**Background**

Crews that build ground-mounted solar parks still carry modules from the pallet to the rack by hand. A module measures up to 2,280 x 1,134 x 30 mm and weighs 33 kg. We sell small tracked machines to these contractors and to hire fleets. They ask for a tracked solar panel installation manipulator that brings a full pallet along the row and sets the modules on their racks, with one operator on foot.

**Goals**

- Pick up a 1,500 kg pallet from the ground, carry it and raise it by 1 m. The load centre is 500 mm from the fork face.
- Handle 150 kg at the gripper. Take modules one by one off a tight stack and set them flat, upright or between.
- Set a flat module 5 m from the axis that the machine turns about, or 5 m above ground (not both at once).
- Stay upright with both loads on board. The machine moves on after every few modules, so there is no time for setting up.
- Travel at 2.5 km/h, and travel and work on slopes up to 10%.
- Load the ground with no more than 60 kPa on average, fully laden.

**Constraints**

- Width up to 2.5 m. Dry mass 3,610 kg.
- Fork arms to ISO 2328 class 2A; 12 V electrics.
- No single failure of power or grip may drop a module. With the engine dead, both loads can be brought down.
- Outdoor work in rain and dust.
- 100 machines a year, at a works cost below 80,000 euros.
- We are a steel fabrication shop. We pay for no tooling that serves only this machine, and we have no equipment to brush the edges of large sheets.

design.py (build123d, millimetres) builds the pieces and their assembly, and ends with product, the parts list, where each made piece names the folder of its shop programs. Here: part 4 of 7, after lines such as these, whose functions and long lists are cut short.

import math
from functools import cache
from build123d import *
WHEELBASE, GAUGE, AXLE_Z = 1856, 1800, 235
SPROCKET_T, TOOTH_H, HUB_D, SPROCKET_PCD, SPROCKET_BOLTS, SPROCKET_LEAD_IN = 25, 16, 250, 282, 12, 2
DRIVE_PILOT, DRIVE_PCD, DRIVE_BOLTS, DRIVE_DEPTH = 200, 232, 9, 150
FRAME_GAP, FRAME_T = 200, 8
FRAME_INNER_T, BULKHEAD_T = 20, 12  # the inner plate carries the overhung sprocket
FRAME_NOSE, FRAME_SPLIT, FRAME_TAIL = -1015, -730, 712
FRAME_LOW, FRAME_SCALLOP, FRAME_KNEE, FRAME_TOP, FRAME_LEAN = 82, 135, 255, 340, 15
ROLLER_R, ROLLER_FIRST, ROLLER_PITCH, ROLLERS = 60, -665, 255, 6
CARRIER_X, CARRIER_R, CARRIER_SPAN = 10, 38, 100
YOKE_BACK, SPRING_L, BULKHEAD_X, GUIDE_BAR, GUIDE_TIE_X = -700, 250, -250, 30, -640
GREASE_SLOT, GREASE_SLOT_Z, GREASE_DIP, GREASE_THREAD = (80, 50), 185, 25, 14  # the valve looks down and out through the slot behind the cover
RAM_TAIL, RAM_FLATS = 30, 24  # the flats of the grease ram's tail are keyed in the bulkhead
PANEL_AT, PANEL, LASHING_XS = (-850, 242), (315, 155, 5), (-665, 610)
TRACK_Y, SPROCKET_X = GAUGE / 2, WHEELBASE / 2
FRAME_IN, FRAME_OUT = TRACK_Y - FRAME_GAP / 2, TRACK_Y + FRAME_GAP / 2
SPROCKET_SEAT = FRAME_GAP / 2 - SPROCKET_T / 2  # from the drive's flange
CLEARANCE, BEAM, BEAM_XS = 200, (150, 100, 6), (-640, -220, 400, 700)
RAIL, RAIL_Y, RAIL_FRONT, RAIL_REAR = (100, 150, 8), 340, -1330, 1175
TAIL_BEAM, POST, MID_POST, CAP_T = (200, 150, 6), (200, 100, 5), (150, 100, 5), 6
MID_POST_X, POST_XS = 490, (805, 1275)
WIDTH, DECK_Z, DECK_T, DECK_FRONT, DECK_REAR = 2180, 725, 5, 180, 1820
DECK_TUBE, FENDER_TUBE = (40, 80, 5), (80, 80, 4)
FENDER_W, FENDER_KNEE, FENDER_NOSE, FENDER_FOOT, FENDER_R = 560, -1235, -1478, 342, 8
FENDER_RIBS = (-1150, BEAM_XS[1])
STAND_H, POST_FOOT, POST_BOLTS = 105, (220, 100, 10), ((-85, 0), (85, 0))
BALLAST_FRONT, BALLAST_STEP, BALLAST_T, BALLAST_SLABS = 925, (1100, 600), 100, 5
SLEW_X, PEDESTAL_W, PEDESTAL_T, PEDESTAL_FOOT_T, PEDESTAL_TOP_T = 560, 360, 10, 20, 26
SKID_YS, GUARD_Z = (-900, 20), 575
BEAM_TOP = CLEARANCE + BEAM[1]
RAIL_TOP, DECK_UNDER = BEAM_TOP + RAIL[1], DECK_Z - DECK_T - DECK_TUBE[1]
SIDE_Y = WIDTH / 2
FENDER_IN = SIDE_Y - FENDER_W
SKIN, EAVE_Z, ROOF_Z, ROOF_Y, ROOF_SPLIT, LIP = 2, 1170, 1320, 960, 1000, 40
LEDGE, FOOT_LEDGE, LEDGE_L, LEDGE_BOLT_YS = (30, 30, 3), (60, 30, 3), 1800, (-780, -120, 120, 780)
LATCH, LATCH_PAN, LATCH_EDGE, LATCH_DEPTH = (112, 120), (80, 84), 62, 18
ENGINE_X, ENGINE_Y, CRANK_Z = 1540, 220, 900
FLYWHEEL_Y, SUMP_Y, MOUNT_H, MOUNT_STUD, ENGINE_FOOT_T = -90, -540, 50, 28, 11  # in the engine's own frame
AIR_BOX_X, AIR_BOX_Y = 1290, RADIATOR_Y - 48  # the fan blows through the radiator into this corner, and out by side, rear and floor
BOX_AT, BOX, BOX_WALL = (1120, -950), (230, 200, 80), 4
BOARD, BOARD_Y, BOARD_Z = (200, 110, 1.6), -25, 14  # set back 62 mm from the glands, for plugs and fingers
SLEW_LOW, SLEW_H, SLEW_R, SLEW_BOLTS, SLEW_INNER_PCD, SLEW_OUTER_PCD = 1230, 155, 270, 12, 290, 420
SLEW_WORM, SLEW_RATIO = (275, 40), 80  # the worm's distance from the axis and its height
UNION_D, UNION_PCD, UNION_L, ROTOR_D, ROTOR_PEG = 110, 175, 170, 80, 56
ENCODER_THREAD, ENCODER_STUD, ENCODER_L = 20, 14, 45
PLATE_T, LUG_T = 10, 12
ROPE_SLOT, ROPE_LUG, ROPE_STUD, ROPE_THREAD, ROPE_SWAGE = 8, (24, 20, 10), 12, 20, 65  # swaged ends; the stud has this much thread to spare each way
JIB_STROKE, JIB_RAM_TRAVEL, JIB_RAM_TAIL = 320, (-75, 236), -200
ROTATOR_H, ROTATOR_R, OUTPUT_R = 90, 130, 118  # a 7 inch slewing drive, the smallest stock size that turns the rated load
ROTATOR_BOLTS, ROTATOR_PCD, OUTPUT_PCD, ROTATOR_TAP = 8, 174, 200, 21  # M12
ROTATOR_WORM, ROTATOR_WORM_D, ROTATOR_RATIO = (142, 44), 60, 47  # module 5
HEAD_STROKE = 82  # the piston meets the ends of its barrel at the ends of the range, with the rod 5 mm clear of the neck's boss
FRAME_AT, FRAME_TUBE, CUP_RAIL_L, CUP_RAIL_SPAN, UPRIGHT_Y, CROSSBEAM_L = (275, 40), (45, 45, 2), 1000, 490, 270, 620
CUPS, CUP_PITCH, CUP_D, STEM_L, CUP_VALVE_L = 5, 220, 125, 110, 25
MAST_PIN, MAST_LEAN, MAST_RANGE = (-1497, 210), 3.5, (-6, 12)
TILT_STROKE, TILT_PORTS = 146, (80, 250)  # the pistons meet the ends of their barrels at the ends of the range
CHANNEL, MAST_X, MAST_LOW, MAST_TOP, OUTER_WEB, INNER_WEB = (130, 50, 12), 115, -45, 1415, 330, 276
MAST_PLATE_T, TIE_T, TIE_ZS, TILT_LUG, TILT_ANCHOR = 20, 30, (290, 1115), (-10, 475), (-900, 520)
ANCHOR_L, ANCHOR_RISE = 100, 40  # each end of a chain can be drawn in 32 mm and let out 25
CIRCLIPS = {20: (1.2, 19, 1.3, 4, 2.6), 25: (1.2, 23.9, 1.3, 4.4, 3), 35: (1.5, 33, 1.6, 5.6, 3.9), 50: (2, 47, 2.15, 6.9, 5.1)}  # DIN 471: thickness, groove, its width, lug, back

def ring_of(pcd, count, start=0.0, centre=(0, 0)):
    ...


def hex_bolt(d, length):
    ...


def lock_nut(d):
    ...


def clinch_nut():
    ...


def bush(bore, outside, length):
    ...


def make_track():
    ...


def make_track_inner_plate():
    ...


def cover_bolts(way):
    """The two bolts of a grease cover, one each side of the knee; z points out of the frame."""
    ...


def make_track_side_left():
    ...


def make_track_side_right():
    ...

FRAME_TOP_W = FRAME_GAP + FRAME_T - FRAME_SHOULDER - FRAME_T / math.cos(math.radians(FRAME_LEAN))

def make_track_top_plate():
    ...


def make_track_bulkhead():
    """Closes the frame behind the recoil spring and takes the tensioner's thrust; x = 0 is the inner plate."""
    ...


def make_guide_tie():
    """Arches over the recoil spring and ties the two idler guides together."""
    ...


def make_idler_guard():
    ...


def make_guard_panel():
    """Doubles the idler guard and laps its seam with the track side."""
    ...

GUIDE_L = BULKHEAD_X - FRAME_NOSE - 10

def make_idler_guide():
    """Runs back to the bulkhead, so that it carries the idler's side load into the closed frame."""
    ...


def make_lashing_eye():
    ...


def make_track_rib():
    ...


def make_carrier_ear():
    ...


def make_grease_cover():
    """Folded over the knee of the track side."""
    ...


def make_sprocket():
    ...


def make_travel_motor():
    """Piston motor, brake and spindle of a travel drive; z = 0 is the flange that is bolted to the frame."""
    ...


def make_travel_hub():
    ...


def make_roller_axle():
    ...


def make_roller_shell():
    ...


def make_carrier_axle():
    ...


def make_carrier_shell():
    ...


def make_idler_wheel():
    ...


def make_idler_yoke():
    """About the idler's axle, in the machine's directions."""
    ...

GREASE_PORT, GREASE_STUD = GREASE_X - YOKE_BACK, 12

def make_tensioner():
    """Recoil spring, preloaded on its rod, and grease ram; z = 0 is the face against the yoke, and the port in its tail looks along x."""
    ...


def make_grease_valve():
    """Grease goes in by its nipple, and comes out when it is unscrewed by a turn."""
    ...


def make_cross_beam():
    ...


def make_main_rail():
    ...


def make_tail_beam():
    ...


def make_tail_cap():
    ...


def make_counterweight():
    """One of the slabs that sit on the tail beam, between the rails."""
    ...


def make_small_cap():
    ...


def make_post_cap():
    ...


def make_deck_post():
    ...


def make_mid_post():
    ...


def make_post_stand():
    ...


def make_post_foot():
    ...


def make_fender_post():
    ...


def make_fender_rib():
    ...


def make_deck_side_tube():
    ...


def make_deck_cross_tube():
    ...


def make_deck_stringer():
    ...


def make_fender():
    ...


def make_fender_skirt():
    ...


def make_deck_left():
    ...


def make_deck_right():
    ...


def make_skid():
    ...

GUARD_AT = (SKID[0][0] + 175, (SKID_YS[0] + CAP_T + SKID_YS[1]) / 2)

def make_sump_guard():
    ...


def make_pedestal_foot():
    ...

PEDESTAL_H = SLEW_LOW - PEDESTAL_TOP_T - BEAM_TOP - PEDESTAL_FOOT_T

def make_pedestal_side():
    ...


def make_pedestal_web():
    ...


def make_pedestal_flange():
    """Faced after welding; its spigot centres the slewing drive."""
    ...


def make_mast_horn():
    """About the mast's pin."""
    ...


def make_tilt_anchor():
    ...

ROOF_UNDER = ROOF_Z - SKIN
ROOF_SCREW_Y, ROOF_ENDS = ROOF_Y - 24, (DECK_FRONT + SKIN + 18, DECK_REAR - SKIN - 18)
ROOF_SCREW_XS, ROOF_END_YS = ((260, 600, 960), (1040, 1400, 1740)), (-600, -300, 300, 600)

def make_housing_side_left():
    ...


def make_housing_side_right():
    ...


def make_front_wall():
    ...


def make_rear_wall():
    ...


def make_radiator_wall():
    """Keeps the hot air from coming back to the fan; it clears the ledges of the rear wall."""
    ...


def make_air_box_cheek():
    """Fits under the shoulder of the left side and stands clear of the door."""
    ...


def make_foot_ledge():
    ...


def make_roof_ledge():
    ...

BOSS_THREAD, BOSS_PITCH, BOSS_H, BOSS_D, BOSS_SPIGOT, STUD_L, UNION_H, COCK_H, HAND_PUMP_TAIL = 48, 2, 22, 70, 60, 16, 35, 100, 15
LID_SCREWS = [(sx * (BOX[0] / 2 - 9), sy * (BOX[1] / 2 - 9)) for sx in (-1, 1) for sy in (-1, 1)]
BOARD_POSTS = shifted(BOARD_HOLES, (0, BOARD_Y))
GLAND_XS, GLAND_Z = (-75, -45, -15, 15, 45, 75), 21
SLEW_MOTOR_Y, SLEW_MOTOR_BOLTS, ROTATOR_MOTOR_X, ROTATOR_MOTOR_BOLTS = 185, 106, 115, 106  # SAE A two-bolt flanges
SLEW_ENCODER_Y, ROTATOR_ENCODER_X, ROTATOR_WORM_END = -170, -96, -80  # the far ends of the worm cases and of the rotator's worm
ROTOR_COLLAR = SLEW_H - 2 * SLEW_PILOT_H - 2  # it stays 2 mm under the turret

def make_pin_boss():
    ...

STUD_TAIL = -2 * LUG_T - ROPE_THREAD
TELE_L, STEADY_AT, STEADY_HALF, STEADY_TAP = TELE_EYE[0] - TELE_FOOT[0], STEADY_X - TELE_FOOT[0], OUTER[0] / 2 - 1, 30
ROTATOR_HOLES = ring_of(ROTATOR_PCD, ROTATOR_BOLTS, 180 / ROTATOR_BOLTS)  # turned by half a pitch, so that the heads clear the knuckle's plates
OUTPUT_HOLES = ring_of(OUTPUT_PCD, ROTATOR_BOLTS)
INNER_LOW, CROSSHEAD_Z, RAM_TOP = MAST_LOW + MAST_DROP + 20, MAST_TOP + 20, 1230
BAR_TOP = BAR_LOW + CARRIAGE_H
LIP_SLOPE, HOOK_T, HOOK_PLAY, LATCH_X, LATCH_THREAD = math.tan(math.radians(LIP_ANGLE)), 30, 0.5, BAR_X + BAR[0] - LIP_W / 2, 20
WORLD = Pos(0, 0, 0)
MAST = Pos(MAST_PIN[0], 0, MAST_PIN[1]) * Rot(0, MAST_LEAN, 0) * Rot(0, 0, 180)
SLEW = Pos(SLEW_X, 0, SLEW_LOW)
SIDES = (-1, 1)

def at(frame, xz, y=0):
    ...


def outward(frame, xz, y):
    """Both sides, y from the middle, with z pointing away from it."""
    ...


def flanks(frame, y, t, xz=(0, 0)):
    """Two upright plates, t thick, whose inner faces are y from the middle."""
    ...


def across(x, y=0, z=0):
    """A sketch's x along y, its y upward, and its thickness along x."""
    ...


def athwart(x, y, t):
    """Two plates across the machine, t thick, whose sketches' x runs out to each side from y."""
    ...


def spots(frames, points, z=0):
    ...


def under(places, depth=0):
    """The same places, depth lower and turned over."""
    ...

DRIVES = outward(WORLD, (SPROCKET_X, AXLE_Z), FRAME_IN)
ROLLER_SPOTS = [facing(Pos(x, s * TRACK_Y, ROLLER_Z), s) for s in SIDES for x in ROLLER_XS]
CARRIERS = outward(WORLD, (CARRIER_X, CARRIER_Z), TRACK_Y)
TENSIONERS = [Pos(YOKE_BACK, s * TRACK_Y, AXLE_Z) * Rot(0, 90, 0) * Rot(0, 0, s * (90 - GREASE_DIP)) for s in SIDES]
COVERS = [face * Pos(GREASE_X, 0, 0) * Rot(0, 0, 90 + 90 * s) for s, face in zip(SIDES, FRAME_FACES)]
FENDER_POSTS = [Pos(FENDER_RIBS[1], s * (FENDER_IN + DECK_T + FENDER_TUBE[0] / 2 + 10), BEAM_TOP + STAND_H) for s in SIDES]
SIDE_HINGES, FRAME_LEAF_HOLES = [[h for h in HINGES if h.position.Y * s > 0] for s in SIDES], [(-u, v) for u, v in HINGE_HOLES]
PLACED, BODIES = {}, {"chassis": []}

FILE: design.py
def copies(name, bodies, shape, places):
    """Copies of a piece at its places, shared out evenly among the bodies that carry them."""
    bodies, places = [bodies] if isinstance(bodies, str) else bodies, places if isinstance(places, list) else [places]
    for k, place in enumerate(places):
        PLACED[f"{name}-{k + 1}"] = (place, shape)
        BODIES.setdefault(bodies[k * len(bodies) // len(places)], []).append(f"{name}-{k + 1}")
    return [place * shape for place in places]


def both(body):
    return [f"left {body}", f"right {body}"]


ROLLER_BODIES = [f"{side} roller {k + 1}" for side in ("left", "right") for k in range(ROLLERS)]
DOOR_BODIES = [*both("front door"), *both("rear door")]
LATCH_BODIES = [*both("front latch"), *both("rear latch")]
SHORT_PIN_BODIES = ["left tilt barrel", "left tilt rod", "right tilt barrel", "right tilt rod", "inner mast", "inner mast", "boom"]
LINKAGE_PIN_BODIES = ["knuckle", "knuckle", "rocker", "rocker"]
PIN_STOP_BODIES = ["turret", "turret", "boom", "boom", "middle boom", "middle boom", "middle boom", *LINKAGE_PIN_BODIES]
SHIMMED_PINS = ("short", "collar", "linkage", "head", "front sheave", "rear sheave")
CLIP_SHIM_BODIES = [*SHORT_PIN_BODIES, "middle boom", *LINKAGE_PIN_BODIES, "jib", "middle boom", "middle boom"]
CLAMP_BODIES = ["boom", "boom", "boom", "inner boom"]

S355, S235, DC01, PIN_STEEL = "structural steel S355", "mild steel S235", "steel DC01", "alloy steel 42CrMo4"
YELLOW, ORANGE, BLACK, GREY, STAINLESS = "#fbb40a paint", "#f0980e paint", "#26262a paint", "#37383b paint", "stainless steel"
PITCHES = {3: 0.5, 5: 0.8, 6: 1, 8: 1.25, 10: 1.5, 12: 1.75, 16: 2}
TRAVEL_DRIVE = "travel drive: self-shifting axial piston motor 36 and 21 cm3 with brake, counterbalance valve and planetary gearbox 45:1"
TRACK_ROLLER, CARRIER_ROLLER, IDLER = "track roller 120 x 200, sealed", "carrier roller 76 x 100, sealed", "track idler 370 with yoke, sealed"
DOOR_HINGE, DOOR_LATCH = "stainless cabinet hinge 60 x 64 with stop at 120 degrees", "recessed T-handle compression latch, quarter turn"
UNION = "rotary union, 2 oil ways, with slip ring 6 x 20 A"
SLEW_DRIVE, SLEW_ORBITAL = f"slewing drive: worm reducer {SLEW_RATIO}:1 on a 350 mm ball race", "orbital motor 80 cm3, SAE A"
ROTATOR_DRIVE, ROTATOR_ORBITAL = f"slewing drive: worm reducer {ROTATOR_RATIO}:1, 7 inch, heavy series (WEA7 class), output 3500 N m, tilting 14 kN m, holding 20 kN m", "orbital motor 50 cm3, SAE A"
LIFT_CYLINDER = "hydraulic cylinder 80/45 x 880, bushed cross tubes, 180 bar, with counterbalance valve and pressure sensor"
TELE_CYLINDER = "hydraulic cylinder 63/45 x 1400, bushed eyes, 180 bar, with holding valve and relief valves: 80 bar out, 150 bar in"
JIB_CYLINDER = f"hydraulic cylinder 60/30 x {JIB_STROKE}, bushed trunnion sockets and eye, 180 bar, with holding valve and position sensor, CAN"
HEAD_CYLINDER = f"hydraulic cylinder 50/25 x {HEAD_STROKE}, bushed eyes, 180 bar, with holding valve"
TILT_CYLINDER = f"hydraulic cylinder 63/35 x {TILT_STROKE}, fork ends, 180 bar"
FORK_CYLINDER = "hydraulic cylinder 63/45 x 660, single acting, 180 bar, with hose-burst valve"
ENERGY_CHAIN = "energy chain 42 x 36, pitch 46, bend radius 55, opening crossbars, with end brackets"


def thread(d, start, end, pitch=None, male=False):
    return {"male": male, "d": d, "pitch": pitch or PITCHES[d], "from": list(start), "to": list(end)}


def taps(d, points, mouth, floor):
    return [thread(d, (x, y, mouth), (x, y, floor)) for x, y in points]


def end_taps(d, half, depth):
    return [t for s in SIDES for t in taps(d, [(0, 0)], s * half, s * (half - depth))]


def made(folder, material, finish):
    return {"folder": folder, "material": material, "finish": finish}


def bought(name, kg, finish, material="steel", **more):
    return {"bought": name, "grams": round(1000 * kg), "finish": finish, "material": material, **more}

def shaft_circlip(d):
    t, groove, slot, _, _ = CIRCLIPS[d]
    return {"bought": f"shaft circlip DIN 471 {d} x {t}, groove {groove} x {slot}", "material": "spring steel", "finish": "blackened spring steel", "flexible": True}


BOSS_STUD = [thread(BOSS_THREAD, (0, 0, 0), (0, 0, -STUD_L), BOSS_PITCH, True)]
PANEL_STUD = [thread(22, (0, 0, 0), (0, 0, -14), 1.5, True)]
PIECES = {
    "Track": bought("rubber track 320 x 45 x 110, steel cord, forged cores", 128, "black rubber", "rubber NR"),
    "Track inner plate": made("track_inner_plate", S355, GREY),
    "Track side left": made("track_side_left", S355, GREY),
    "Track side right": made("track_side_right", S355, GREY),
    "Track top plate": made("track_top_plate", S355, GREY),
    "Track bulkhead": made("track_bulkhead", S355, GREY),
    "Idler guard": made("idler_guard", S355, GREY),
    "Idler guide": made("idler_guide", S355, GREY),
    "Guide tie": made("guide_tie", S355, GREY),
    "Guard panel": made("guard_panel", S355, GREY),
    "Lashing eye": made("lashing_eye", S355, GREY),
    "Track rib": made("track_rib", S355, GREY),
    "Carrier ear": made("carrier_ear", S355, GREY),
    "Grease cover": made("grease_cover", S235, GREY),
    "Cover bolt": {"bought": "ISO4017 M8x12"},
    "Travel motor": bought(TRAVEL_DRIVE, 26, GREY, threads=taps(12, ring_of(DRIVE_PCD, DRIVE_BOLTS), 0, 22)),
    "Travel hub": bought(TRAVEL_DRIVE, 24, GREY, threads=taps(12, ring_of(SPROCKET_PCD, SPROCKET_BOLTS), SPROCKET_SEAT, SPROCKET_SEAT - 20)),
    "Drive bolt": {"bought": "ISO4017 M12x35"},
    "Sprocket": made("sprocket", "steel C45", BLACK),
    "Sprocket bolt": {"bought": "ISO4017 M12x40", "finish": "#c9a73a paint"},
    "Roller axle": bought(TRACK_ROLLER, 1.3, BLACK, threads=end_taps(16, FRAME_GAP / 2, 35)),
    "Roller shell": bought(TRACK_ROLLER, 7.2, BLACK),
    "Roller outer bolt": {"bought": "ISO4017 M16x35"},
    "Roller inner bolt": {"bought": "ISO4017 M16x45"},
    "Carrier axle": bought(CARRIER_ROLLER, 0.3, BLACK, threads=end_taps(12, CARRIER_SPAN / 2, 24)),
    "Carrier shell": bought(CARRIER_ROLLER, 1.1, BLACK),
    "Carrier bolt": {"bought": "ISO4017 M12x30"},
    "Idler yoke": bought(IDLER, 12, BLACK),
    "Idler wheel": bought(IDLER, 26, BLACK),
    "Tensioner": bought("track tensioner: recoil spring preloaded to 20 kN and grease ram with a side port", 11.5, BLACK, threads=[thread(GREASE_THREAD, (RAM_FLATS / 2, 0, GREASE_PORT), (RAM_FLATS / 2 - GREASE_STUD - 3, 0, GREASE_PORT), 1.5)]),
    "Grease valve": bought("track adjuster grease valve with nipple, M14 x 1.5", 0.12, "zinc steel", threads=[thread(GREASE_THREAD, (0, 0, 0), (0, 0, -GREASE_STUD), 1.5, True)]),
    "Cross beam": made("cross_beam", S355, BLACK),
    "Main rail": made("main_rail", S355, BLACK),
    "Rail cap": made("small_cap", S235, BLACK),
    "Tail beam": made("tail_beam", S355, YELLOW),
    "Tail cap": made("tail_cap", S235, YELLOW),
    "Counterweight": made("counterweight", S235, BLACK),
    "Deck post": made("deck_post", S235, YELLOW),
    "Post cap": made("post_cap", S235, YELLOW),
    "Mid post": made("mid_post", S235, YELLOW),
    "Small cap": made("small_cap", S235, YELLOW),
    "Mast horn": made("mast_horn", S355, BLACK),
    "Horn boss": made("pin_boss", S355, BLACK),
    "Tilt anchor": made("tilt_anchor", S355, BLACK),
    "Tilt bush": bought("wrapped composite bush 25 x 28 x 20", 0.018, "tin-plated steel"),
    "Pedestal foot": made("pedestal_foot", S355, YELLOW),
    "Pedestal side": made("pedestal_side", S355, YELLOW),
    "Pedestal web": made("pedestal_web", S355, YELLOW),
    "Pedestal flange": made("pedestal_flange", S355, YELLOW),
    "Deck side tube": made("deck_side_tube", S355, YELLOW),
    "Deck cross tube": made("deck_cross_tube", S355, YELLOW),
    "Deck stringer": made("deck_stringer", S355, YELLOW),
    "Deck left": made("deck_left", S235, YELLOW),
    "Deck right": made("deck_right", S235, YELLOW),
    "Skid": made("skid", S235, YELLOW),
    "Sump guard": made("sump_guard", S235, YELLOW),
    "Fender post": made("fender_post", S235, YELLOW),
    "Post stand": made("post_stand", S235, YELLOW),
    "Post foot": made("post_foot", S235, YELLOW),
    "Post bolt": {"bought": "ISO4017 M12x35"},
    "Post nut": {"bought": "ISO7040 M12"},
    "Fender rib": made("fender_rib", S235, YELLOW),
    "Fender skirt": made("fender_skirt", S235, YELLOW),
    "Fender": made("fender", S235, YELLOW),
    "Housing side left": made("housing_side_left", DC01, YELLOW),
    "Housing side right": made("housing_side_right", DC01, YELLOW),
    "Front wall": made("front_wall", DC01, YELLOW),
    "Rear wall": made("rear_wall", DC01, YELLOW),
    "Radiator wall": made("radiator_wall", DC01, YELLOW),
    "Air box cheek": made("air_box_cheek", DC01, YELLOW),
    "Foot ledge": made("foot_ledge", S235, YELLOW),
    "Roof ledge": made("roof_ledge", S235, YELLOW),
    "Side nut": {"bought": "CLINCH M5"},
    "Ledge nut": {"bought": "CLINCH M5"},
    "Roof bow": made("roof_bow", S235, YELLOW),
    "Roof seal": bought("self-adhesive sealing strip 30 x 2.5", 0.16, "black rubber", "rubber EPDM"),
    "Door stop": made("door_stop", S235, YELLOW),
    "Lifting eye": made("lifting_eye", S235, YELLOW),
    "Housing bolt": {"bought": "ISO4017 M8x20"},
    "Deck nut": {"bought": "ISO7040 M8"},
    "Front roof left": made("front_roof_left", DC01, YELLOW),
    "Front roof right": made("front_roof_right", DC01, YELLOW),
    "Rear roof": made("rear_roof", DC01, YELLOW),
    "Roof screw": {"bought": "ISO7380 M5x10"},
    "Filler lid": bought("push-in lid for a 130 mm hole", 0.07, "#fbb40a plastic", "rubber NBR"),
    "Service hatch": made("service_hatch", DC01, YELLOW),
    "Hatch nut": {"bought": "CLINCH M5"},
    "Thumb screw": bought("knurled thumb screw DIN 464 M5 x 10", 0.013, STAINLESS, "stainless steel 304", threads=[thread(5, (0, 0, 0), (0, 0, -10), male=True)]),
    "Front door": made("front_door", DC01, YELLOW),
    "Rear door": made("rear_door", DC01, YELLOW),
    "Door nut": {"bought": "CLINCH M5"},
    "Hinge frame leaf": bought(DOOR_HINGE, 0.07, STAINLESS, "stainless steel 304"),
    "Hinge door leaf": bought(DOOR_HINGE, 0.06, STAINLESS, "stainless steel 304"),
    "Frame leaf screw": {"bought": "ISO7380 M5x8"},
    "Door leaf screw": {"bought": "ISO7380 M5x8"},
    "Latch pan": bought(DOOR_LATCH, 0.3, STAINLESS, "stainless steel 304"),
    "Latch handle": bought(DOOR_LATCH, 0.11, STAINLESS, "stainless steel 304", threads=taps(5, [(0, 0)], -LATCH_DEPTH - 4.8, -LATCH_DEPTH + 6)),
    "Latch cam": bought("cranked latch cam 75 mm with lead-in ramps, square 8", 0.08, "zinc steel"),
    "Cam screw": {"bought": "ISO7380 M5x8"},
    "Latch screw": {"bought": "ISO7380 M5x6"},
    "Stop button": bought("emergency stop button 22 mm, 40 mm head, twist release, 2 NC", 0.06, "red plastic", "PA6", threads=PANEL_STUD),
    "Isolator": bought("battery isolator 12 V 300 A", 0.2, "black plastic", "PA6", threads=PANEL_STUD),
    "Key switch": bought("key switch 22 mm, 3 positions: radio, off, pendant", 0.07, "black plastic", "PA6", threads=PANEL_STUD),
    "Pendant socket": bought("panel socket 22 mm with cap, 4 poles, for the transmitter's CAN cable", 0.05, "black plastic", "PA6", threads=PANEL_STUD),
    "Horn": bought("panel sounder 22 mm, 12 V 0.1 A, 100 dB", 0.05, "black plastic", "PA6", threads=PANEL_STUD),
    "Beacon": bought("LED beacon, amber, 12 V 0.3 A, M22 stud", 0.12, "#f0980e plastic", "PC", threads=PANEL_STUD),
    "Beacon nut": bought("panel nut M22 x 1.5", 0.01, "zinc steel", threads=[thread(22, (0, 0, 0), (0, 0, 6), 1.5)]),
    "Panel nut": bought("panel nut M22 x 1.5", 0.01, "zinc steel", threads=[thread(22, (0, 0, 0), (0, 0, 6), 1.5)]),
    "Aerial": bought("stub aerial 433 MHz, M16 stud", 0.06, "white plastic", "ASA", threads=[thread(16, (0, 0, 0), (0, 0, -14), 1.5, True)]),
    "Aerial nut": bought("panel nut M16 x 1.5", 0.008, "zinc steel", threads=[thread(16, (0, 0, 0), (0, 0, 5), 1.5)]),
    "Engine mount": bought("captive engine mount 58 x 50 M10 with snubber cup, 3 mm of travel, stud 28 mm and tapped hole", 0.3, "black rubber", threads=[thread(10, (0, 0, 0), (0, 0, -MOUNT_STUD), male=True), *taps(10, [(0, 0)], MOUNT_H, MOUNT_H - 10)]),
    "Mount nut": {"bought": "ISO7040 M10"},
    "Engine": bought("diesel engine, 4 cylinders, 2.67 L, 39 kW, run at 1800 rpm, with fan, 12 V starter, 60 A alternator and fused loom", 245, "#34506e paint", "cast iron", threads=[thread(12, (x, FLYWHEEL_Y, CRANK_Z - DECK_Z), (x, FLYWHEEL_Y - 25, CRANK_Z - DECK_Z)) for x in (-73, 73)]),
    "Engine bolt": {"bought": "ISO4017 M10x20"},
    "Pump": bought("tandem gear pump 2 x 22 cm3, 200 bar, SAE B", 14, BLACK, "cast iron"),
    "Pump bolt": {"bought": "ISO4762 M12x35"},
    "Radiator": bought("radiator with oil cooler and fan cowl, 430 x 470", 17, BLACK, "aluminium"),
    "Air filter": bought("air filter, 3 m3/min", 2.5, "black plastic", "PP"),
    "Silencer": bought("silencer with heat shield and tail pipe, 50 mm", 5.5, "zinc steel"),
    "Foot bolt": {"bought": "ISO4017 M8x25"},
    "Tank shell": made("tank_shell", S235, BLACK),
    "Tank front": made("tank_front", S235, BLACK),
    "Tank back": made("tank_back", S235, BLACK),
    "Tank lid": made("tank_lid", S235, BLACK),
    "Tank foot": made("tank_foot", S235, BLACK),
    "Tank boss": made("tank_boss", S235, BLACK),
    "Tank baffle": made("tank_baffle", S235, BLACK),
    "Filler neck": made("filler_neck", S235, BLACK),
    "Down pipe": made("down_pipe", S235, BLACK),
    "Cover ring": made("cover_ring", S235, BLACK),
    "Cover gasket": bought("flat gasket 200 x 140 x 2, 8 holes", 0.04, "black rubber", "rubber NBR"),
    "Tank cover": made("tank_cover", S235, BLACK),
    "Tank cover bolt": {"bought": "ISO4017 M6x16"},
    "Tank plug": bought("plug with bonded seal, M48 x 2", 0.45, "zinc steel", threads=BOSS_STUD),
    "Tank bolt": {"bought": "ISO4017 M8x25"},
    "Filler cap": bought("filler cap with seal, breather and dipstick, M48 x 2", 0.15, "black plastic", "PA6", threads=BOSS_STUD),
    "Return filter": bought("spin-on return filter 100 L/min, 25 micron, with bonded seal, M48 x 2", 1.4, "white paint", threads=BOSS_STUD),
    "Suction union": bought("union with ball cock and strainer for suction hose DN38, with bonded seal, M48 x 2", 1.3, "zinc steel", threads=BOSS_STUD),
    "Drain union": bought("union for two drain hoses and a suction hose DN8, with bonded seal, M48 x 2", 0.5, "zinc steel", threads=BOSS_STUD),
    "Fuel cock": bought("union with ball cock and strainer for fuel hose DN6, with bonded seal, M48 x 2", 0.7, "zinc steel", threads=BOSS_STUD),
    "Fuel union": bought("union for fuel hose DN6, with bonded seal, M48 x 2", 0.5, "zinc steel", threads=BOSS_STUD),
    "Main valve": bought("proportional valve bank, 6 sections with hand levers, enable, relief and tilt-lock valves and a pressure sensor on the fork port, 160 bar, 12 V, CAN", 27, GREY, "cast iron"),
    "Valve bolt": {"bought": "ISO4017 M8x30"},
    "Hand pump": bought("hydraulic hand pump 25 cm3, 160 bar, with check and relief valves", 3.2, BLACK, "cast iron"),
    "Battery": bought("starter battery 12 V 80 Ah", 20, "black plastic", "PP"),
    "Earth terminal": bought("battery terminal clamp", 0.1, "brass", "brass"),
    "Fused terminal": bought("battery terminal clamp with 300 A fuse and cover", 0.16, "red plastic", "brass"),
    "Battery strap": made("battery_strap", S235, BLACK),
    "Control box": bought("enclosure IP65, 230 x 200 x 80, with feet", 1.5, "#e0a020 paint", "aluminium", threads=[*taps(5, LID_SCREWS, BOX[2], BOX[2] - 14), *taps(3, BOARD_POSTS, BOARD_Z, BOARD_Z - 8), *[thread(16, (x, BOX[1] / 2, GLAND_Z), (x, BOX[1] / 2 - BOX_WALL, GLAND_Z), 1.5) for x in GLAND_XS]]),
    "Box bolt": {"bought": "ISO4017 M5x10"},
    "Driver board": made("driver_board", "FR4", "green"),
    "Board screw": {"bought": "ISO4762 M3x8"},
    "Cable gland": bought("cable gland M16 x 1.5", 0.01, "black plastic", "PA6", threads=[thread(16, (0, 0, 0), (0, 0, -8), 1.5, True)]),
    "Control lid": bought("clear lid with gasket for enclosure 230 x 200", 0.22, "clear", "PC"),
    "Lid screw": {"bought": "ISO7380 M5x12"},
    "Union body": bought(UNION, 9, GREY),
    "Union rotor": bought(UNION, 7, "steel", threads=taps(10, [(-ROTOR_PEG, 0)], ROTOR_COLLAR, ROTOR_COLLAR - 16)),
    "Union bolt": {"bought": "ISO4017 M10x30"},
    "Slew housing": bought(SLEW_DRIVE, 48, GREY, "ductile iron", threads=[thread(10, (SLEW_WORM[0] + s * SLEW_MOTOR_BOLTS / 2, SLEW_MOTOR_Y, SLEW_WORM[1]), (SLEW_WORM[0] + s * SLEW_MOTOR_BOLTS / 2, SLEW_MOTOR_Y - 18, SLEW_WORM[1])) for s in SIDES]
                           + [thread(ENCODER_THREAD, (SLEW_WORM[0], SLEW_ENCODER_Y, SLEW_WORM[1]), (SLEW_WORM[0], SLEW_ENCODER_Y + 16, SLEW_WORM[1]), 1.5)]),
    "Slew ring": bought(SLEW_DRIVE, 52, "#6b4a30 paint", threads=taps(16, ring_of(SLEW_OUTER_PCD, SLEW_BOLTS, 15), SLEW_H, SLEW_H - 35)),
    "Slew worm": bought(SLEW_DRIVE, 4, "steel"),
    "Slew motor": bought(SLEW_ORBITAL, 6, BLACK, "cast iron"),
    "Slew motor shaft": bought(SLEW_ORBITAL, 0.5, "steel"),
    "Slew motor screw": {"bought": "ISO4762 M10x25"},
    "Worm encoder": bought("absolute multiturn magnetic encoder, M20 x 1.5, 12 V, CAN", 0.15, STAINLESS, "stainless steel 304", threads=[thread(ENCODER_THREAD, (0, 0, 0), (0, 0, -ENCODER_STUD), 1.5, True)]),
    "Race screw": {"bought": "ISO4762 M16x120"},
    "Turret base": made("turret_base", S355, YELLOW),
    "Turret cheek": made("turret_cheek", S355, YELLOW),
    "Turret front web": made("turret_front_web", S355, YELLOW),
    "Turret rear web": made("turret_rear_web", S355, YELLOW),
    "Upstand": made("upstand", S355, YELLOW),
    "Rain collar": bought("weather collar for an 80 mm pipe, 176 across", 0.1, "black rubber", "rubber EPDM"),
    "Access plug": bought("push-in plug for a 40 mm hole", 0.012, "#fbb40a plastic", "rubber NBR"),
    "Pivot boss": made("pivot_boss", S355, YELLOW),
    "Pin boss": made("pin_boss", S355, YELLOW),
    "Turret bolt": {"bought": "ISO4017 M16x45"},
    "Rotor bolt": {"bought": "ISO4762 M10x12"},
    "Turret valve": bought("proportional valve bank, 2 sections with hand levers and carry-over, 160 bar, 12 V, CAN", 11, GREY, "cast iron"),
    "Turret valve bolt": {"bought": "ISO4017 M8x25"},
    "Lift barrel": bought(LIFT_CYLINDER, 24, BLACK),
    "Lift rod": bought(LIFT_CYLINDER, 16, "chrome"),
    "Outer boom": made("outer_boom", S355, YELLOW),
    "Boom tail cap": made("boom_tail_cap", S235, YELLOW),
    "Tail cover": made("tail_cover", S235, YELLOW),
    "Tail cover bolt": {"bought": "ISO4017 M6x10"},
    "Saddle plate": made("saddle_plate", S355, YELLOW),
    "Saddle cap": made("saddle_cap", S355, YELLOW),
    "Port plug": bought("push-in plug for a 40 mm hole", 0.012, "#fbb40a plastic", "rubber NBR"),
    "Saddle bolt": {"bought": "ISO4017 M8x10"},
    "Boom boss": made("boom_boss", S355, YELLOW),
    "Boom bush": bought("wrapped composite bush 50 x 55 x 40", 0.124, "tin-plated steel"),
    "Telescope lug": made("telescope_lug", S355, YELLOW),
    "Outer collar": made("outer_collar", S355, YELLOW),
    "Collar boss": made("collar_boss", S355, YELLOW),
    "Collar bolt": {"bought": "ISO4017 M8x10"},
    "Collar bridge": made("collar_bridge", S355, YELLOW),
    "Rope anchor": made("rope_anchor", S355, YELLOW),
    "Anchor bolt": {"bought": "ISO4017 M10x25"},
    "Rope stud": bought("swaged stud terminal M12 for 7 mm rope", 0.13, "zinc steel", threads=[thread(ROPE_STUD, (0, 0, ROPE_THREAD), (0, 0, STUD_TAIL), male=True)]),
    "Rope nut": {"bought": "ISO7040 M12"},
    "Rope lock nut": {"bought": "ISO4035 M12"},
    "Rope lug": bought("swaged flat end for 7 mm rope", 0.035, "zinc steel"),
    "Wear pad": made("wear_pad", "PA6", "white plastic"),
    "Side pad": made("side_pad", "PA6", "white plastic"),
    "Pad insert": {"bought": "INSERT M6x8"},
    "Pad shim": made("pad_shim", "stainless steel 304", STAINLESS),
    "Pad screw": {"bought": "ISO4762 M6x16"},
    "Line clamp": bought("half of a split clamp for three 8 mm lines", 0.01, "black plastic", "PP"),
    "Clamp bolt": {"bought": "ISO4017 M5x25"},
    "Chain trough": made("chain_trough", S235, YELLOW),
    "Energy chain": bought(ENERGY_CHAIN, 2.6, "#5c5c5e plastic", "PA6-GF30"),
    "Chain end": bought(ENERGY_CHAIN, 0.02, "#5c5c5e plastic", "PA6-GF30"),
    "Chain bolt": {"bought": "ISO4017 M6x16"},
    "Chain nut": {"bought": "ISO7040 M6"},
    "Boom sensor": bought("boom length and angle sensor, draw wire 5 m, 12 V, CAN", 0.9, BLACK, "aluminium"),
    "Sensor bolt": {"bought": "ISO4017 M6x10"},
    "Telescope rod": bought(TELE_CYLINDER, 25, "chrome"),
    "Telescope barrel": bought(TELE_CYLINDER, 22, "#8d8a88 paint", threads=[thread(16, (STEADY_AT, s * STEADY_HALF, 0), (STEADY_AT, s * (STEADY_HALF - STEADY_TAP), 0)) for s in SIDES]),
    "Steady screw": {"bought": "ISO4762 M16x25"},
    "Middle boom": made("middle_boom", S355, YELLOW),
    "Middle collar": made("middle_collar", S355, YELLOW),
    "Collar tie": made("collar_tie", S355, YELLOW),
    "Mouth bridge": made("mouth_bridge", S355, YELLOW),
    "Collar spacer": made("collar_spacer", S235, YELLOW),
    "Spacer bolt": {"bought": "ISO4017 M10x25"},
    "Carrier arm": made("carrier_arm", S235, "#8d8a88 paint"),
    "Sheave lug": made("sheave_lug", S355, YELLOW),
    "Rope sheave": made("rope_sheave", "steel C45", "zinc steel"),
    "Sheave bush": bought("wrapped composite bush 25 x 28 x 15", 0.014, "tin-plated steel"),
    "Sheave washer": bought("pack of shim rings DIN 988 25 x 35, 5 thick", 0.018, "steel"),
    "Keeper bolt": {"bought": "ISO4017 M6x20"},
    "Sheave spacer": made("sheave_spacer", S235, "zinc steel"),
    "Tail pad": made("tail_pad", "PA6", "white plastic"),
    "Tail side pad": made("tail_side_pad", "PA6", "white plastic"),
    "Tail shim": made("pad_shim", "stainless steel 304", STAINLESS),
    "Tail pad screw": {"bought": "ISO10642 M6x20"},
    "Tail side screw": {"bought": "ISO10642 M6x25"},
    "Inner boom": made("inner_boom", S355, YELLOW),
    "Inner anchor": made("inner_anchor", S355, YELLOW),
    "Hose post": made("hose_post", S235, "#8d8a88 paint"),
    "Gooseneck plate": made("gooseneck_plate", S355, YELLOW),
    "Gooseneck web": made("gooseneck_web", S355, YELLOW),
    "Gooseneck boss": made("gooseneck_boss", S355, YELLOW),
    "Gooseneck bush": bought("wrapped composite bush 25 x 28 x 25", 0.023, "tin-plated steel"),
    "Trunnion plate": made("trunnion_plate", S355, YELLOW),
    "Trunnion tie": made("trunnion_tie", S355, YELLOW),
    "Trunnion pin": made("trunnion_pin", PIN_STEEL, "zinc steel"),
    "Trunnion bolt": {"bought": "ISO4017 M6x16"},
    "Tip valve": bought("proportional valve block, 3 sections with push-pin overrides, 10 L/min, 12 V, CAN", 2.6, BLACK, "aluminium"),
    "Tip valve screw": {"bought": "ISO4762 M8x50"},
    "Jib barrel": bought(JIB_CYLINDER, 7, BLACK),
    "Jib rod": bought(JIB_CYLINDER, 3.5, "chrome"),
    "Rocker": made("rocker", S355, YELLOW),
    "Link": made("link", S355, YELLOW),
    "Link bush": bought("wrapped composite bush 25 x 28 x 10", 0.009, "tin-plated steel"),
    "Link spacer": made("link_spacer", S235, YELLOW),
    "Knuckle plate": made("knuckle_plate", S355, YELLOW),
    "Knuckle web": made("knuckle_web", S355, YELLOW),
    "Knuckle flange": made("knuckle_flange", S355, YELLOW),
    "Rotator housing": bought(ROTATOR_DRIVE, 20.5, BLACK, "ductile iron", threads=[*taps(12, ROTATOR_HOLES, 0, ROTATOR_TAP), *[thread(10, (ROTATOR_MOTOR_X, y, ROTATOR_WORM[1]), (ROTATOR_MOTOR_X - 18, y, ROTATOR_WORM[1])) for y in (-ROTATOR_WORM[0] + s * ROTATOR_MOTOR_BOLTS / 2 for s in SIDES)],
                                                                              thread(ENCODER_THREAD, (ROTATOR_ENCODER_X, -ROTATOR_WORM[0], ROTATOR_WORM[1]), (ROTATOR_ENCODER_X + 16, -ROTATOR_WORM[0], ROTATOR_WORM[1]), 1.5)]),
    "Rotator wheel": bought(ROTATOR_DRIVE, 11, BLACK, threads=taps(12, OUTPUT_HOLES, ROTATOR_H, ROTATOR_H - ROTATOR_TAP)),
    "Rotator worm": bought(ROTATOR_DRIVE, 3.5, "steel"),
    "Rotator motor": bought(ROTATOR_ORBITAL, 5, BLACK, "cast iron"),
    "Rotator motor shaft": bought(ROTATOR_ORBITAL, 0.4, "steel"),
    "Rotator motor screw": {"bought": "ISO4762 M10x25"},
    "Rotator bolt": {"bought": "ISO4017 M12x30"},
    "Jib flange": made("jib_flange", S355, ORANGE),
    "Jib bolt": {"bought": "ISO4017 M12x30"},
    "Jib plate": made("jib_plate", S355, ORANGE),
    "Jib front web": made("jib_front_web", S355, ORANGE),
    "Jib short web": made("jib_short_web", S355, ORANGE),
    "Head barrel": bought(HEAD_CYLINDER, 3.8, BLACK),
    "Head rod": bought(HEAD_CYLINDER, 2.3, "chrome"),
    "Neck plate": made("neck_plate", S355, ORANGE),
    "Neck boss": made("neck_boss", S355, ORANGE),
    "Neck bush": bought("wrapped composite bush 25 x 28 x 25", 0.023, "tin-plated steel"),
    "Crossbeam": made("crossbeam", S235, ORANGE),
    "Frame upright": made("frame_upright", S235, ORANGE),
    "Cup rail": made("cup_rail", S235, ORANGE),
    "Stem sleeve": made("stem_sleeve", S235, ORANGE),
    "Tube plug": bought("tube end plug for tube 45 x 45 x 2", 0.012, "black plastic", "LDPE"),
    "Pump tray": made("pump_tray", S235, ORANGE),
    "Vacuum unit": bought("vacuum unit 12 V 48 W, 30 L/min, with its own battery, a charger for 9 to 16 V and 1.5 A, reservoir, check and blow-off valves, switch, gauge and alarm", 3.2, "#d8b8a0 plastic", "ABS"),
    "Vacuum unit bolt": {"bought": "ISO4017 M6x16"},
    "Vacuum unit nut": {"bought": "ISO7040 M6"},
    "Cup stem": bought("sprung level compensator M16 x 1.5, 25 mm stroke, G1/4, with hose tee", 0.18, "zinc steel", threads=[thread(16, (0, 0, 0), (0, 0, -FRAME_TUBE[0] - 16), 1.5, True), thread(13.16, (0, 0, STEM_L), (0, 0, STEM_L - 12), 1.337)]),
    "Blanking plug": bought("push-in blanking plug 8", 0.002, "black plastic", "PA6"),
    "Stem nut": {"bought": "ISO4035 M16x1.5"},
    "Cup valve": bought("vacuum non-return valve G1/4, opened by blow-off", 0.02, "#b9bcc0 paint", "aluminium", threads=[thread(13.16, (0, 0, 0), (0, 0, -9.5), 1.337, True), thread(13.16, (0, 0, CUP_VALVE_L), (0, 0, CUP_VALVE_L - 12), 1.337)]),
    "Suction cup": bought("vacuum suction cup 125 mm, flat, silicone, G1/4 male, 750 N at -70 kPa", 0.13, "#e6dccb plastic", "brass and silicone", threads=[thread(13.16, (0, 0, 0), (0, 0, -9.5), 1.337, True)]),
    "Mast channel": made("mast_channel", S355, BLACK),
    "Inner channel": made("inner_channel", S355, BLACK),
    "Mast sole": made("mast_sole", S355, BLACK),
    "Lower tie": made("lower_tie", S355, BLACK),
    "Upper tie": made("upper_tie", S355, BLACK),
    "Tie rib": made("tie_rib", S355, BLACK),
    "Mast sensor": bought("mast lift and tilt sensor, draw wire 1 m, 12 V, CAN", 0.3, BLACK, "aluminium"),
    "Mast sensor bolt": {"bought": "ISO4017 M6x45"},
    "Mast sensor nut": {"bought": "ISO7040 M6"},
    "Ram bracket": made("ram_bracket", S355, BLACK),
    "Bracket bolt": {"bought": "ISO4017 M16x45"},
    "Mast foot lug": made("mast_foot_lug", S355, BLACK),
    "Mast boss": made("mast_boss", S355, BLACK),
    "Mast bush": bought("wrapped composite bush 35 x 39 x 30", 0.052, "tin-plated steel"),
    "Mast tilt lug": made("mast_tilt_lug", S355, BLACK),
    "Tilt barrel": bought(TILT_CYLINDER, 6, BLACK),
    "Tilt rod": bought(TILT_CYLINDER, 4, "chrome"),
    "Fork barrel": bought(FORK_CYLINDER, 14, BLACK, threads=[thread(16, (0, 0, 0), (30, 0, 0))]),
    "Fork rod": bought(FORK_CYLINDER, 12, "chrome", threads=[thread(16, (CROSSHEAD_Z - MAST_LOW, 0, 0), (CROSSHEAD_Z - MAST_LOW - 30, 0, 0))]),
    "Sole bolt": {"bought": "ISO4017 M16x65"},
    "Ram bolt": {"bought": "ISO4017 M16x45"},
    "Crosshead": made("crosshead", S355, BLACK),
    "Inner tie": made("inner_tie", S355, BLACK),
    "Chain lug": made("chain_lug", S355, BLACK),
    "Chain sheave": bought("leaf chain sheave 108 x 25 with sealed bearing", 1.3, "steel"),
    "Chain anchor": bought("leaf chain anchor M16 x 100", 0.32, "zinc steel", threads=[thread(16, (0, 0, 0), (0, 0, -ANCHOR_L), male=True)]),
    "Anchor nut": {"bought": "ISO4032 M16"},
    "Anchor lock nut": {"bought": "ISO4035 M16"},
    "Roller stub": made("roller_stub", S355, BLACK),
    "Roller shim": bought("pack of shim rings DIN 988 45 x 55, 3 thick", 0.018, "steel"),
    "Mast roller": bought("combined mast roller bearing 45 x 105 x 31.5", 1.6, "steel"),
    "Carriage plate": made("carriage_plate", S355, BLACK),
    "Chain shelf": made("chain_shelf", S355, BLACK),
    "Fork bar": made("fork_bar", S355, BLACK),
    "Fork": bought("fork arm ISO 2328 2A, 100 x 35 x 1120, forged", 42, "#55565a paint", threads=[thread(LATCH_THREAD, (LATCH_X, BAR_TOP + HOOK_T, 0), (LATCH_X, BAR_TOP, 0), 1.5)]),
    "Fork latch": bought("sprung latch pin 15 mm for a class 2 fork, M20 x 1.5", 0.17, "zinc steel", threads=[thread(LATCH_THREAD, (0, 0, 0), (0, 0, -25), 1.5, True)]),
    "Backrest post": made("backrest_post", S235, BLACK),
    "Backrest rail": made("backrest_rail", S235, BLACK),
    "Backrest slat": made("backrest_slat", S235, BLACK),
    "Backrest bolt": {"bought": "ISO4017 M12x30"},
    "Boom pin": made("boom_pin", PIN_STEEL, "zinc steel"),
    "Boom circlip": shaft_circlip(50),
    "Lift foot pin": made("lift_foot_pin", PIN_STEEL, "zinc steel"),
    "Lift foot circlip": shaft_circlip(35),
    "Lift eye pin": made("lift_eye_pin", PIN_STEEL, "zinc steel"),
    "Lift eye circlip": shaft_circlip(35),
    "Mast pin": made("mast_pin", PIN_STEEL, "zinc steel"),
    "Mast circlip": shaft_circlip(35),
    "Short pin": made("short_pin", PIN_STEEL, "zinc steel"),
    "Short circlip": shaft_circlip(25),
    "Collar pin": made("collar_pin", PIN_STEEL, "zinc steel"),
    "Collar circlip": shaft_circlip(25),
    "Linkage pin": made("linkage_pin", PIN_STEEL, "zinc steel"),
    "Linkage circlip": shaft_circlip(25),
    "Head pin": made("head_pin", PIN_STEEL, "zinc steel"),
    "Head circlip": shaft_circlip(25),
    "Tilt foot pin": made("tilt_foot_pin", PIN_STEEL, "zinc steel"),
    "Tilt foot circlip": shaft_circlip(20),
    "Lever pin": made("lever_pin", PIN_STEEL, "zinc steel"),
    "Lever circlip": shaft_circlip(20),
    "Front sheave pin": made("collar_pin", PIN_STEEL, "zinc steel"),
    "Front sheave circlip": shaft_circlip(25),
    "Rear sheave pin": made("short_pin", PIN_STEEL, "zinc steel"),
    "Rear sheave circlip": shaft_circlip(25),
    "Pin stop": made("pin_stop", S235, YELLOW),
    "Mast pin stop": made("pin_stop", S235, BLACK),
    "Jib pin stop": made("pin_stop", S235, ORANGE),
    "Boom shim": bought("pack of shim rings DIN 988 50 x 62, 3 thick", 0.024, "steel"),
    "Pin shim": bought("pack of shim rings DIN 988 35 x 45, 3 thick", 0.014, "steel"),
    "Mast shim": bought("pack of shim rings DIN 988 35 x 45, 3 thick", 0.014, "steel"),
    "Clip shim": bought("pack of shim rings DIN 988 25 x 35, 3 thick", 0.011, "steel"),
    "Small shim": bought("pack of shim rings DIN 988 20 x 28, 2 thick", 0.005, "steel"),
    "Crossbeam plug": bought("tube end plug for tube 45 x 45 x 4", 0.012, "black plastic", "LDPE"),
}


# ---------------------------------------------------------------- helpers for the product's description
def point(place, x=0, y=0, z=0):
    return [round(v, 3) for v in (place * Pos(x, y, z)).position]


def heading(place, x=0, y=0, z=0):
    return [round(v, 6) for v in (place * Pos(x, y, z)).position - place.position]


def each(*names):
    """Copies by name: "Link" is all of them, "Link-2" one, and "Link/0" or "Link/1" the first or the second half."""
    found = []
    for name in names:
        piece, _, half = name.partition("/")
        kind = [c for c in PLACED if c == piece or c.rpartition("-")[0] == piece]
        found += kind[int(half) * len(kind) // 2:(int(half) + 1) * len(kind) // 2] if half else kind
    return found


@cache
def standing(copy):
    place, shape = PLACED[copy]
    return (solid := place * shape), solid.bounding_box(optimal=False)


def touch(a, b):
    (p, box_p), (q, box_q) = standing(a), standing(b)
    near = all(u <= v + 0.5 for low, high in ((box_p.min, box_q.max), (box_q.min, box_p.max)) for u, v in zip(low, high))
    return near and p.distance_to(q) < 0.5


def seams(how, *groups):
    """For each group, joins the copies of its first name to those of its other names that they touch."""
    return [[a, b, how] for first, *rest in groups for a in each(first) for b in each(*rest) if touch(a, b)]


def put(name, way="z", travel=300):
    """Steps for the copies of a piece. way: a direction, "out" or "in" from the middle plane, or a signed axis of the piece."""
    steps = {}
    for copy in each(name):
        place = PLACED[copy][0]
        if way in ("out", "in"):
            along = (0, math.copysign(1, standing(copy)[1].center().Y) * (1 if way == "out" else -1), 0)
        elif isinstance(way, str):
            along = heading(place, **{way[-1]: -1 if way[0] == "-" else 1})
        else:
            along = way
        steps.setdefault(tuple(round(v, 5) + 0 for v in along), []).append(copy)
    return [{"put": names, "from": list(along), "travel": travel} for along, names in steps.items()]


def by_way(name, *moves):
    """Steps for the copies of a piece that leave by several moves: a number along the piece's own z, or a vector."""
    return [{"put": [c], "path": [heading(PLACED[c][0], z=m) if isinstance(m, int) else list(m) for m in moves]} for c in each(name)]


def unit(names, way, travel=300):
    """The parts of one bought unit, or a group, put in together."""
    return [{"put": names, "from": list(way), "travel": travel}]


def group(name, first, *steps):
    return [{"group": name, "steps": [{"put": first if isinstance(first, list) else [first]}, *sum(steps, [])]}]


def pin_in(name, *numbers, shims=()):
    pins = [step for k in numbers or [1] for step in put(f"{name} pin-{k}", travel=260)]
    return pins + [step for copy in [*shims, *[f"{name} circlip-{k}" for k in numbers or [1]]] for step in put(copy, travel=15)]


def hinge(name, on, place, axis=(0, 1, 0), moves=None, **more):
    return {"name": name, "type": "hinge", "on": on, "moves": moves or name, "at": point(place), "axis": heading(place, *axis), **more}


def slide(name, on, place, axis, span, moves=None):
    return {"name": name, "type": "slide", "on": on, "moves": moves or name, "at": point(place), "axis": heading(place, *axis), "range": [round(v, 1) for v in span]}


def ram(name, on, place, length, closed, opened, spare=4):
    """The two joints of a cylinder that is pinned at both ends."""
    return [hinge(f"{name} barrel", on, place), slide(f"{name} rod", f"{name} barrel", place, (1, 0, 0), (closed - length - spare, opened - length + spare))]


def loop(a, b, place):
    return {"between": [a, b], "at": point(place), "axis": [0, 1, 0]}


def drive(joint, by, rated, peak, speed):
    return {"joint": joint, "by": by, "rated": rated, "peak": peak, "speed": speed, "brake": True}


def line(d, *corners, finish="black rubber", r=None):
    """A hose or cable through corners (body, point), straight between them and bent round each on radius r, or as gently as there is room for."""
    r, bodies, points = r or 3.3 * d, [c[0] for c in corners], [Vector(*c[1]) for c in corners]
    ways = [(b - a).normalized() for a, b in zip(points, points[1:])]
    wants = [0, *[r * math.tan(math.radians(a.get_angle(b)) / 2) for a, b in zip(ways, ways[1:])], 0]
    rooms = [min(1, (b - a).length / (u + v + 1e-9)) for a, b, u, v in zip(points, points[1:], wants, wants[1:])]
    through = [(bodies[0], points[0], ways[0])]
    for k in range(1, len(ways)):
        back = wants[k] * min(rooms[k - 1], rooms[k])
        for p, way in ((points[k] - ways[k - 1] * back, ways[k - 1]), (points[k] + ways[k] * back, ways[k])):
            through += [(bodies[k], p, way)] * (min((p - through[-1][1]).length, (p - points[-1]).length) > d / 2)
    through.append((bodies[-1], points[-1], ways[-1]))
    return {"d": d, "finish": finish, "through": [[body, [round(v, 2) for v in p], [round(v, 4) for v in way]] for body, p, way in through]}


def on(body, frame, *points):
    return [(body, point(frame, *p)) for p in points]


def run(*points):
    return on("chassis", WORLD, *points)


if __name__ == "__main__":
    assembly = Compound(children=[
        # Running gear
        *copies("Track", "chassis", make_track(), [Pos(0, s * TRACK_Y, AXLE_Z) * Rot(90, 0, 0) for s in SIDES]),  # Track

        *copies("Track inner plate", "chassis", make_track_inner_plate(), flanks(WORLD, FRAME_IN - FRAME_INNER_T, FRAME_INNER_T)),  # Track inner plate
        *copies("Track side left", "chassis", make_track_side_left(), Pos(0, -FRAME_OUT - FRAME_T, 0)),  # Track side left
        *copies("Track side right", "chassis", make_track_side_right(), Pos(0, FRAME_OUT + FRAME_T, 0)),  # Track side right
        *copies("Track top plate", "chassis", make_track_top_plate(), [Pos((FRAME_SPLIT + FRAME_TAIL) / 2, s * (FRAME_IN + FRAME_TOP_W / 2), FRAME_TOP - FRAME_T) for s in SIDES]),  # Track top plate
        *copies("Track bulkhead", "chassis", make_track_bulkhead(), [p for x in (BULKHEAD_X, FRAME_TAIL - 2 * BULKHEAD_T) for p in athwart(x, FRAME_IN, BULKHEAD_T)]),  # Track bulkhead
        *copies("Idler guard", "chassis", make_idler_guard(), flanks(WORLD, FRAME_OUT, FRAME_T)),  # Idler guard
        *copies("Idler guide", "chassis", make_idler_guide(), [p for y in (FRAME_IN + GUIDE_BAR / 2, FRAME_OUT - GUIDE_BAR / 2) for p in outward(WORLD, (BULKHEAD_X - GUIDE_L / 2, AXLE_Z), y)]),  # Idler guide
        *copies("Guide tie", "chassis", make_guide_tie(), athwart(GUIDE_TIE_X, FRAME_IN, BULKHEAD_T)),  # Guide tie
        *copies("Guard panel", "chassis", make_guard_panel(), flanks(WORLD, FRAME_OUT + FRAME_T, PANEL[2], PANEL_AT)),  # Guard panel
        *copies("Lashing eye", "chassis", make_lashing_eye(), [p for x in LASHING_XS for p in athwart(x, -FRAME_OUT - FRAME_T, PLATE_T)[::-1]]),  # Lashing eye
        *copies("Track rib", "chassis", make_track_rib(), athwart(FRAME_TAIL - PLATE_T, -FRAME_OUT - FRAME_T, PLATE_T)[::-1]),  # Track rib
        *copies("Carrier ear", "chassis", make_carrier_ear(), [p for s in SIDES for p in flanks(Pos(CARRIER_X, s * TRACK_Y, FRAME_TOP), CARRIER_SPAN / 2, PLATE_T)]),  # Carrier ear
        *copies("Grease cover", "chassis", make_grease_cover(), COVERS),  # Grease cover
        *copies("Cover bolt", "chassis", hex_bolt(8, 12), [cover * bolt * Pos(0, 0, 3) for cover in COVERS for bolt in cover_bolts(1)]),  # Cover bolt
        *copies("Travel motor", "chassis", make_travel_motor(), DRIVES),  # Travel motor
        *copies("Travel hub", both("sprocket"), make_travel_hub(), DRIVES),  # Travel hub
        *copies("Drive bolt", "chassis", hex_bolt(12, 35), under(spots(DRIVES, ring_of(DRIVE_PCD, DRIVE_BOLTS)), FRAME_INNER_T)),  # Drive bolt
        *copies("Sprocket", both("sprocket"), make_sprocket(), [d * Pos(0, 0, SPROCKET_SEAT) for d in DRIVES]),  # Sprocket
        *copies("Sprocket bolt", both("sprocket"), hex_bolt(12, 40), spots(DRIVES, ring_of(SPROCKET_PCD, SPROCKET_BOLTS), SPROCKET_SEAT + SPROCKET_T)),  # Sprocket bolt
        *copies("Roller axle", "chassis", make_roller_axle(), ROLLER_SPOTS),  # Roller axle
        *copies("Roller shell", ROLLER_BODIES, make_roller_shell(), ROLLER_SPOTS),  # Roller shell
        *copies("Roller outer bolt", "chassis", hex_bolt(16, 35), spots(ROLLER_SPOTS, [(0, 0)], FRAME_GAP / 2 + FRAME_T)),  # Roller outer bolt
        *copies("Roller inner bolt", "chassis", hex_bolt(16, 45), under(ROLLER_SPOTS, FRAME_GAP / 2 + FRAME_INNER_T)),  # Roller inner bolt
        *copies("Carrier axle", "chassis", make_carrier_axle(), CARRIERS),  # Carrier axle
        *copies("Carrier shell", both("carrier roller"), make_carrier_shell(), CARRIERS),  # Carrier shell
        *copies("Carrier bolt", "chassis", hex_bolt(12, 30), spots(CARRIERS, [(0, 0)], CARRIER_SPAN / 2 + PLATE_T) + under(CARRIERS, CARRIER_SPAN / 2 + PLATE_T)),  # Carrier bolt
        *copies("Idler yoke", "chassis", make_idler_yoke(), [Pos(-SPROCKET_X, s * TRACK_Y, AXLE_Z) for s in SIDES]),  # Idler yoke
        *copies("Idler wheel", both("idler"), make_idler_wheel(), outward(WORLD, (-SPROCKET_X, AXLE_Z), TRACK_Y)),  # Idler wheel
        *copies("Tensioner", "chassis", make_tensioner(), TENSIONERS),  # Tensioner
        *copies("Grease valve", "chassis", make_grease_valve(), [p * Pos(RAM_FLATS / 2, 0, GREASE_PORT) * Rot(0, 90, 0) for p in TENSIONERS]),  # Grease valve
        # Chassis and deck
        *copies("Cross beam", "chassis", make_cross_beam(), [Pos(x, FRAME_IN - FRAME_INNER_T, CLEARANCE + BEAM[1] / 2) * Rot(90, 0, 0) for x in BEAM_XS]),  # Cross beam
        *copies("Main rail", "chassis", make_main_rail(), [across(RAIL_FRONT, s * RAIL_Y, BEAM_TOP + RAIL[1] / 2) for s in SIDES]),  # Main rail
        *copies("Rail cap", "chassis", make_small_cap(), [across(RAIL_FRONT - CAP_T, s * RAIL_Y, BEAM_TOP + RAIL[1] / 2) * Rot(0, 0, 90) for s in SIDES]),  # Rail cap
        *copies("Tail beam", "chassis", make_tail_beam(), Pos(POST_XS[1], RAIL_Y + RAIL[0] / 2 + 20, BEAM_TOP + RAIL[1] / 2) * Rot(90, 0, 0)),  # Tail beam
        *copies("Tail cap", "chassis", make_tail_cap(), outward(WORLD, (POST_XS[1], BEAM_TOP + RAIL[1] / 2), RAIL_Y + RAIL[0] / 2 + 20)),  # Tail cap
        *copies("Counterweight", "chassis", make_counterweight(), [Pos(0, (k + 1 - BALLAST_SLABS / 2) * BALLAST_T, 0) * Rot(90, 0, 0) for k in range(BALLAST_SLABS)]),  # Counterweight
        *copies("Deck post", "chassis", make_deck_post(), [Pos(x, s * RAIL_Y, RAIL_TOP) for x in POST_XS for s in SIDES]),  # Deck post
        *copies("Post cap", "chassis", make_post_cap(), [Pos(x, s * RAIL_Y, DECK_UNDER - CAP_T) for x in POST_XS for s in SIDES]),  # Post cap
        *copies("Mid post", "chassis", make_mid_post(), [Pos(MID_POST_X, s * RAIL_Y, RAIL_TOP) for s in SIDES]),  # Mid post
        *copies("Small cap", "chassis", make_small_cap(), [Pos(MID_POST_X, s * RAIL_Y, DECK_UNDER - CAP_T) for s in SIDES]),  # Small cap
        *copies("Mast horn", "chassis", make_mast_horn(), [p for s in SIDES for p in flanks(at(WORLD, MAST_PIN, s * RAIL_Y), RAIL[0] / 2, LUG_T)]),  # Mast horn
        *copies("Horn boss", "chassis", make_pin_boss(), [p for s in SIDES for p in outward(at(WORLD, MAST_PIN, s * RAIL_Y), (0, 0), RAIL[0] / 2)]),  # Horn boss
        *copies("Tilt anchor", "chassis", make_tilt_anchor(), flanks(WORLD, RAIL_Y - MAST_PLATE_T / 2, MAST_PLATE_T, TILT_ANCHOR)),  # Tilt anchor
        *copies("Tilt bush", ["chassis", "mast"], bush(25, 28, MAST_PLATE_T), flanks(WORLD, RAIL_Y - MAST_PLATE_T / 2, MAST_PLATE_T, TILT_ANCHOR) + flanks(MAST, OUTER_WEB, MAST_PLATE_T, TILT_LUG)),  # Tilt bush
        *copies("Pedestal foot", "chassis", make_pedestal_foot(), Pos(SLEW_X - 10, 0, BEAM_TOP)),  # Pedestal foot
        *copies("Pedestal side", "chassis", make_pedestal_side(), flanks(WORLD, PEDESTAL_W / 2 - PEDESTAL_T, PEDESTAL_T, (SLEW_X, SLEW_LOW - PEDESTAL_TOP_T - PEDESTAL_H / 2))),  # Pedestal side
        *copies("Pedestal web", "chassis", make_pedestal_web(), [across(SLEW_X + x, 0, SLEW_LOW - PEDESTAL_TOP_T - PEDESTAL_H / 2) for x in (-PEDESTAL_W / 2, PEDESTAL_W / 2 - PEDESTAL_T)]),  # Pedestal web
        *copies("Pedestal flange", "chassis", make_pedestal_flange(), SLEW * Pos(0, 0, -PEDESTAL_TOP_T)),  # Pedestal flange
        *copies("Deck side tube", "chassis", make_deck_side_tube(), [across(DECK_FRONT, s * (SIDE_Y - DECK_TUBE[0] / 2), DECK_UNDER + DECK_TUBE[1] / 2) for s in SIDES]),  # Deck side tube
        *copies("Deck cross tube", "chassis", make_deck_cross_tube(), [Pos(x, SIDE_Y - DECK_TUBE[0], DECK_UNDER + DECK_TUBE[1] / 2) * Rot(90, 0, 0) for x in (DECK_FRONT + DECK_TUBE[0] / 2, *POST_XS, DECK_REAR - DECK_TUBE[0] / 2)]),  # Deck cross tube
        *copies("Deck stringer", "chassis", make_deck_stringer(), [across(DECK_FRONT + DECK_TUBE[0], s * RAIL_Y, DECK_UNDER + DECK_TUBE[1] / 2) for s in SIDES]),  # Deck stringer
        *copies("Deck left", "chassis", make_deck_left(), Pos(0, 0, DECK_Z - DECK_T)),  # Deck left
        *copies("Deck right", "chassis", make_deck_right(), Pos(0, 0, DECK_Z - DECK_T)),  # Deck right
        *copies("Skid", "chassis", make_skid(), [Pos(0, y + CAP_T, 0) * Rot(90, 0, 0) for y in SKID_YS]),  # Skid
        *copies("Sump guard", "chassis", make_sump_guard(), Pos(*GUARD_AT, GUARD_Z)),  # Sump guard
        *copies("Fender post", "chassis", make_fender_post(), spots(FENDER_POSTS, [(0, 0)], 2 * POST_FOOT[2])),  # Fender post
        *copies("Post stand", "chassis", make_post_stand(), spots(FENDER_POSTS, [(0, 0)], -STAND_H)),  # Post stand
        *copies("Post foot", "chassis", make_post_foot(), FENDER_POSTS + spots(FENDER_POSTS, [(0, 0)], POST_FOOT[2])),  # Post foot
        *copies("Post bolt", "chassis", hex_bolt(12, 35), spots(FENDER_POSTS, POST_BOLTS, 2 * POST_FOOT[2])),  # Post bolt
        *copies("Post nut", "chassis", lock_nut(12), under(spots(FENDER_POSTS, POST_BOLTS))),  # Post nut
        *copies("Fender rib", "chassis", make_fender_rib(), [p for x in FENDER_RIBS for p in outward(WORLD, (x, DECK_UNDER + FENDER_TUBE[1] / 2), FENDER_IN + DECK_T)]),  # Fender rib
        *copies("Fender skirt", "chassis", make_fender_skirt(), flanks(WORLD, FENDER_IN, DECK_T) + flanks(WORLD, SIDE_Y - DECK_T, DECK_T)),  # Fender skirt
        *copies("Fender", "chassis", make_fender(), flanks(WORLD, FENDER_IN, FENDER_W)),  # Fender
        # Housing
        *copies("Housing side left", "chassis", make_housing_side_left(), WORLD),  # Housing side left
        *copies("Housing side right", "chassis", make_housing_side_right(), WORLD),  # Housing side right
        *copies("Front wall", "chassis", make_front_wall(), across(DECK_FRONT)),  # Front wall
        *copies("Rear wall", "chassis", make_rear_wall(), across(DECK_REAR - SKIN)),  # Rear wall
        *copies("Radiator wall", "chassis", make_radiator_wall(), Pos(0, AIR_BOX_Y, 0) * Rot(90, 0, 0)),  # Radiator wall
        *copies("Air box cheek", "chassis", make_air_box_cheek(), across(AIR_BOX_X - SKIN)),  # Air box cheek
        *copies("Foot ledge", "chassis", make_foot_ledge(), [Pos(DECK_FRONT + SKIN, 0, DECK_Z) * Rot(90, 0, 0), Pos(DECK_REAR - SKIN, 0, DECK_Z) * Rot(0, 0, 180) * Rot(90, 0, 0)]),  # Foot ledge
        *copies("Roof ledge", "chassis", make_roof_ledge(), [Pos(DECK_FRONT + SKIN, 0, ROOF_UNDER) * Rot(-90, 0, 0), Pos(DECK_REAR - SKIN, 0, ROOF_UNDER) * Rot(0, 0, 180) * Rot(-90, 0, 0)]),  # Roof ledge
        *copies("Side nut", "chassis", clinch_nut(), [p for k, s in enumerate(SIDES) for p in under(spots(WORLD, [(x, s * ROOF_SCREW_Y) for xs in ROOF_SCREW_XS for x in xs], ROOF_UNDER) + spots(SIDE_HINGES[k], FRAME_LEAF_HOLES), SKIN)]),  # Side nut
        *copies("Ledge nut", "chassis", clinch_nut(), under(spots(WORLD, [(x, y) for x in ROOF_ENDS for y in ROOF_END_YS], ROOF_UNDER), LEDGE[2])),  # Ledge nut
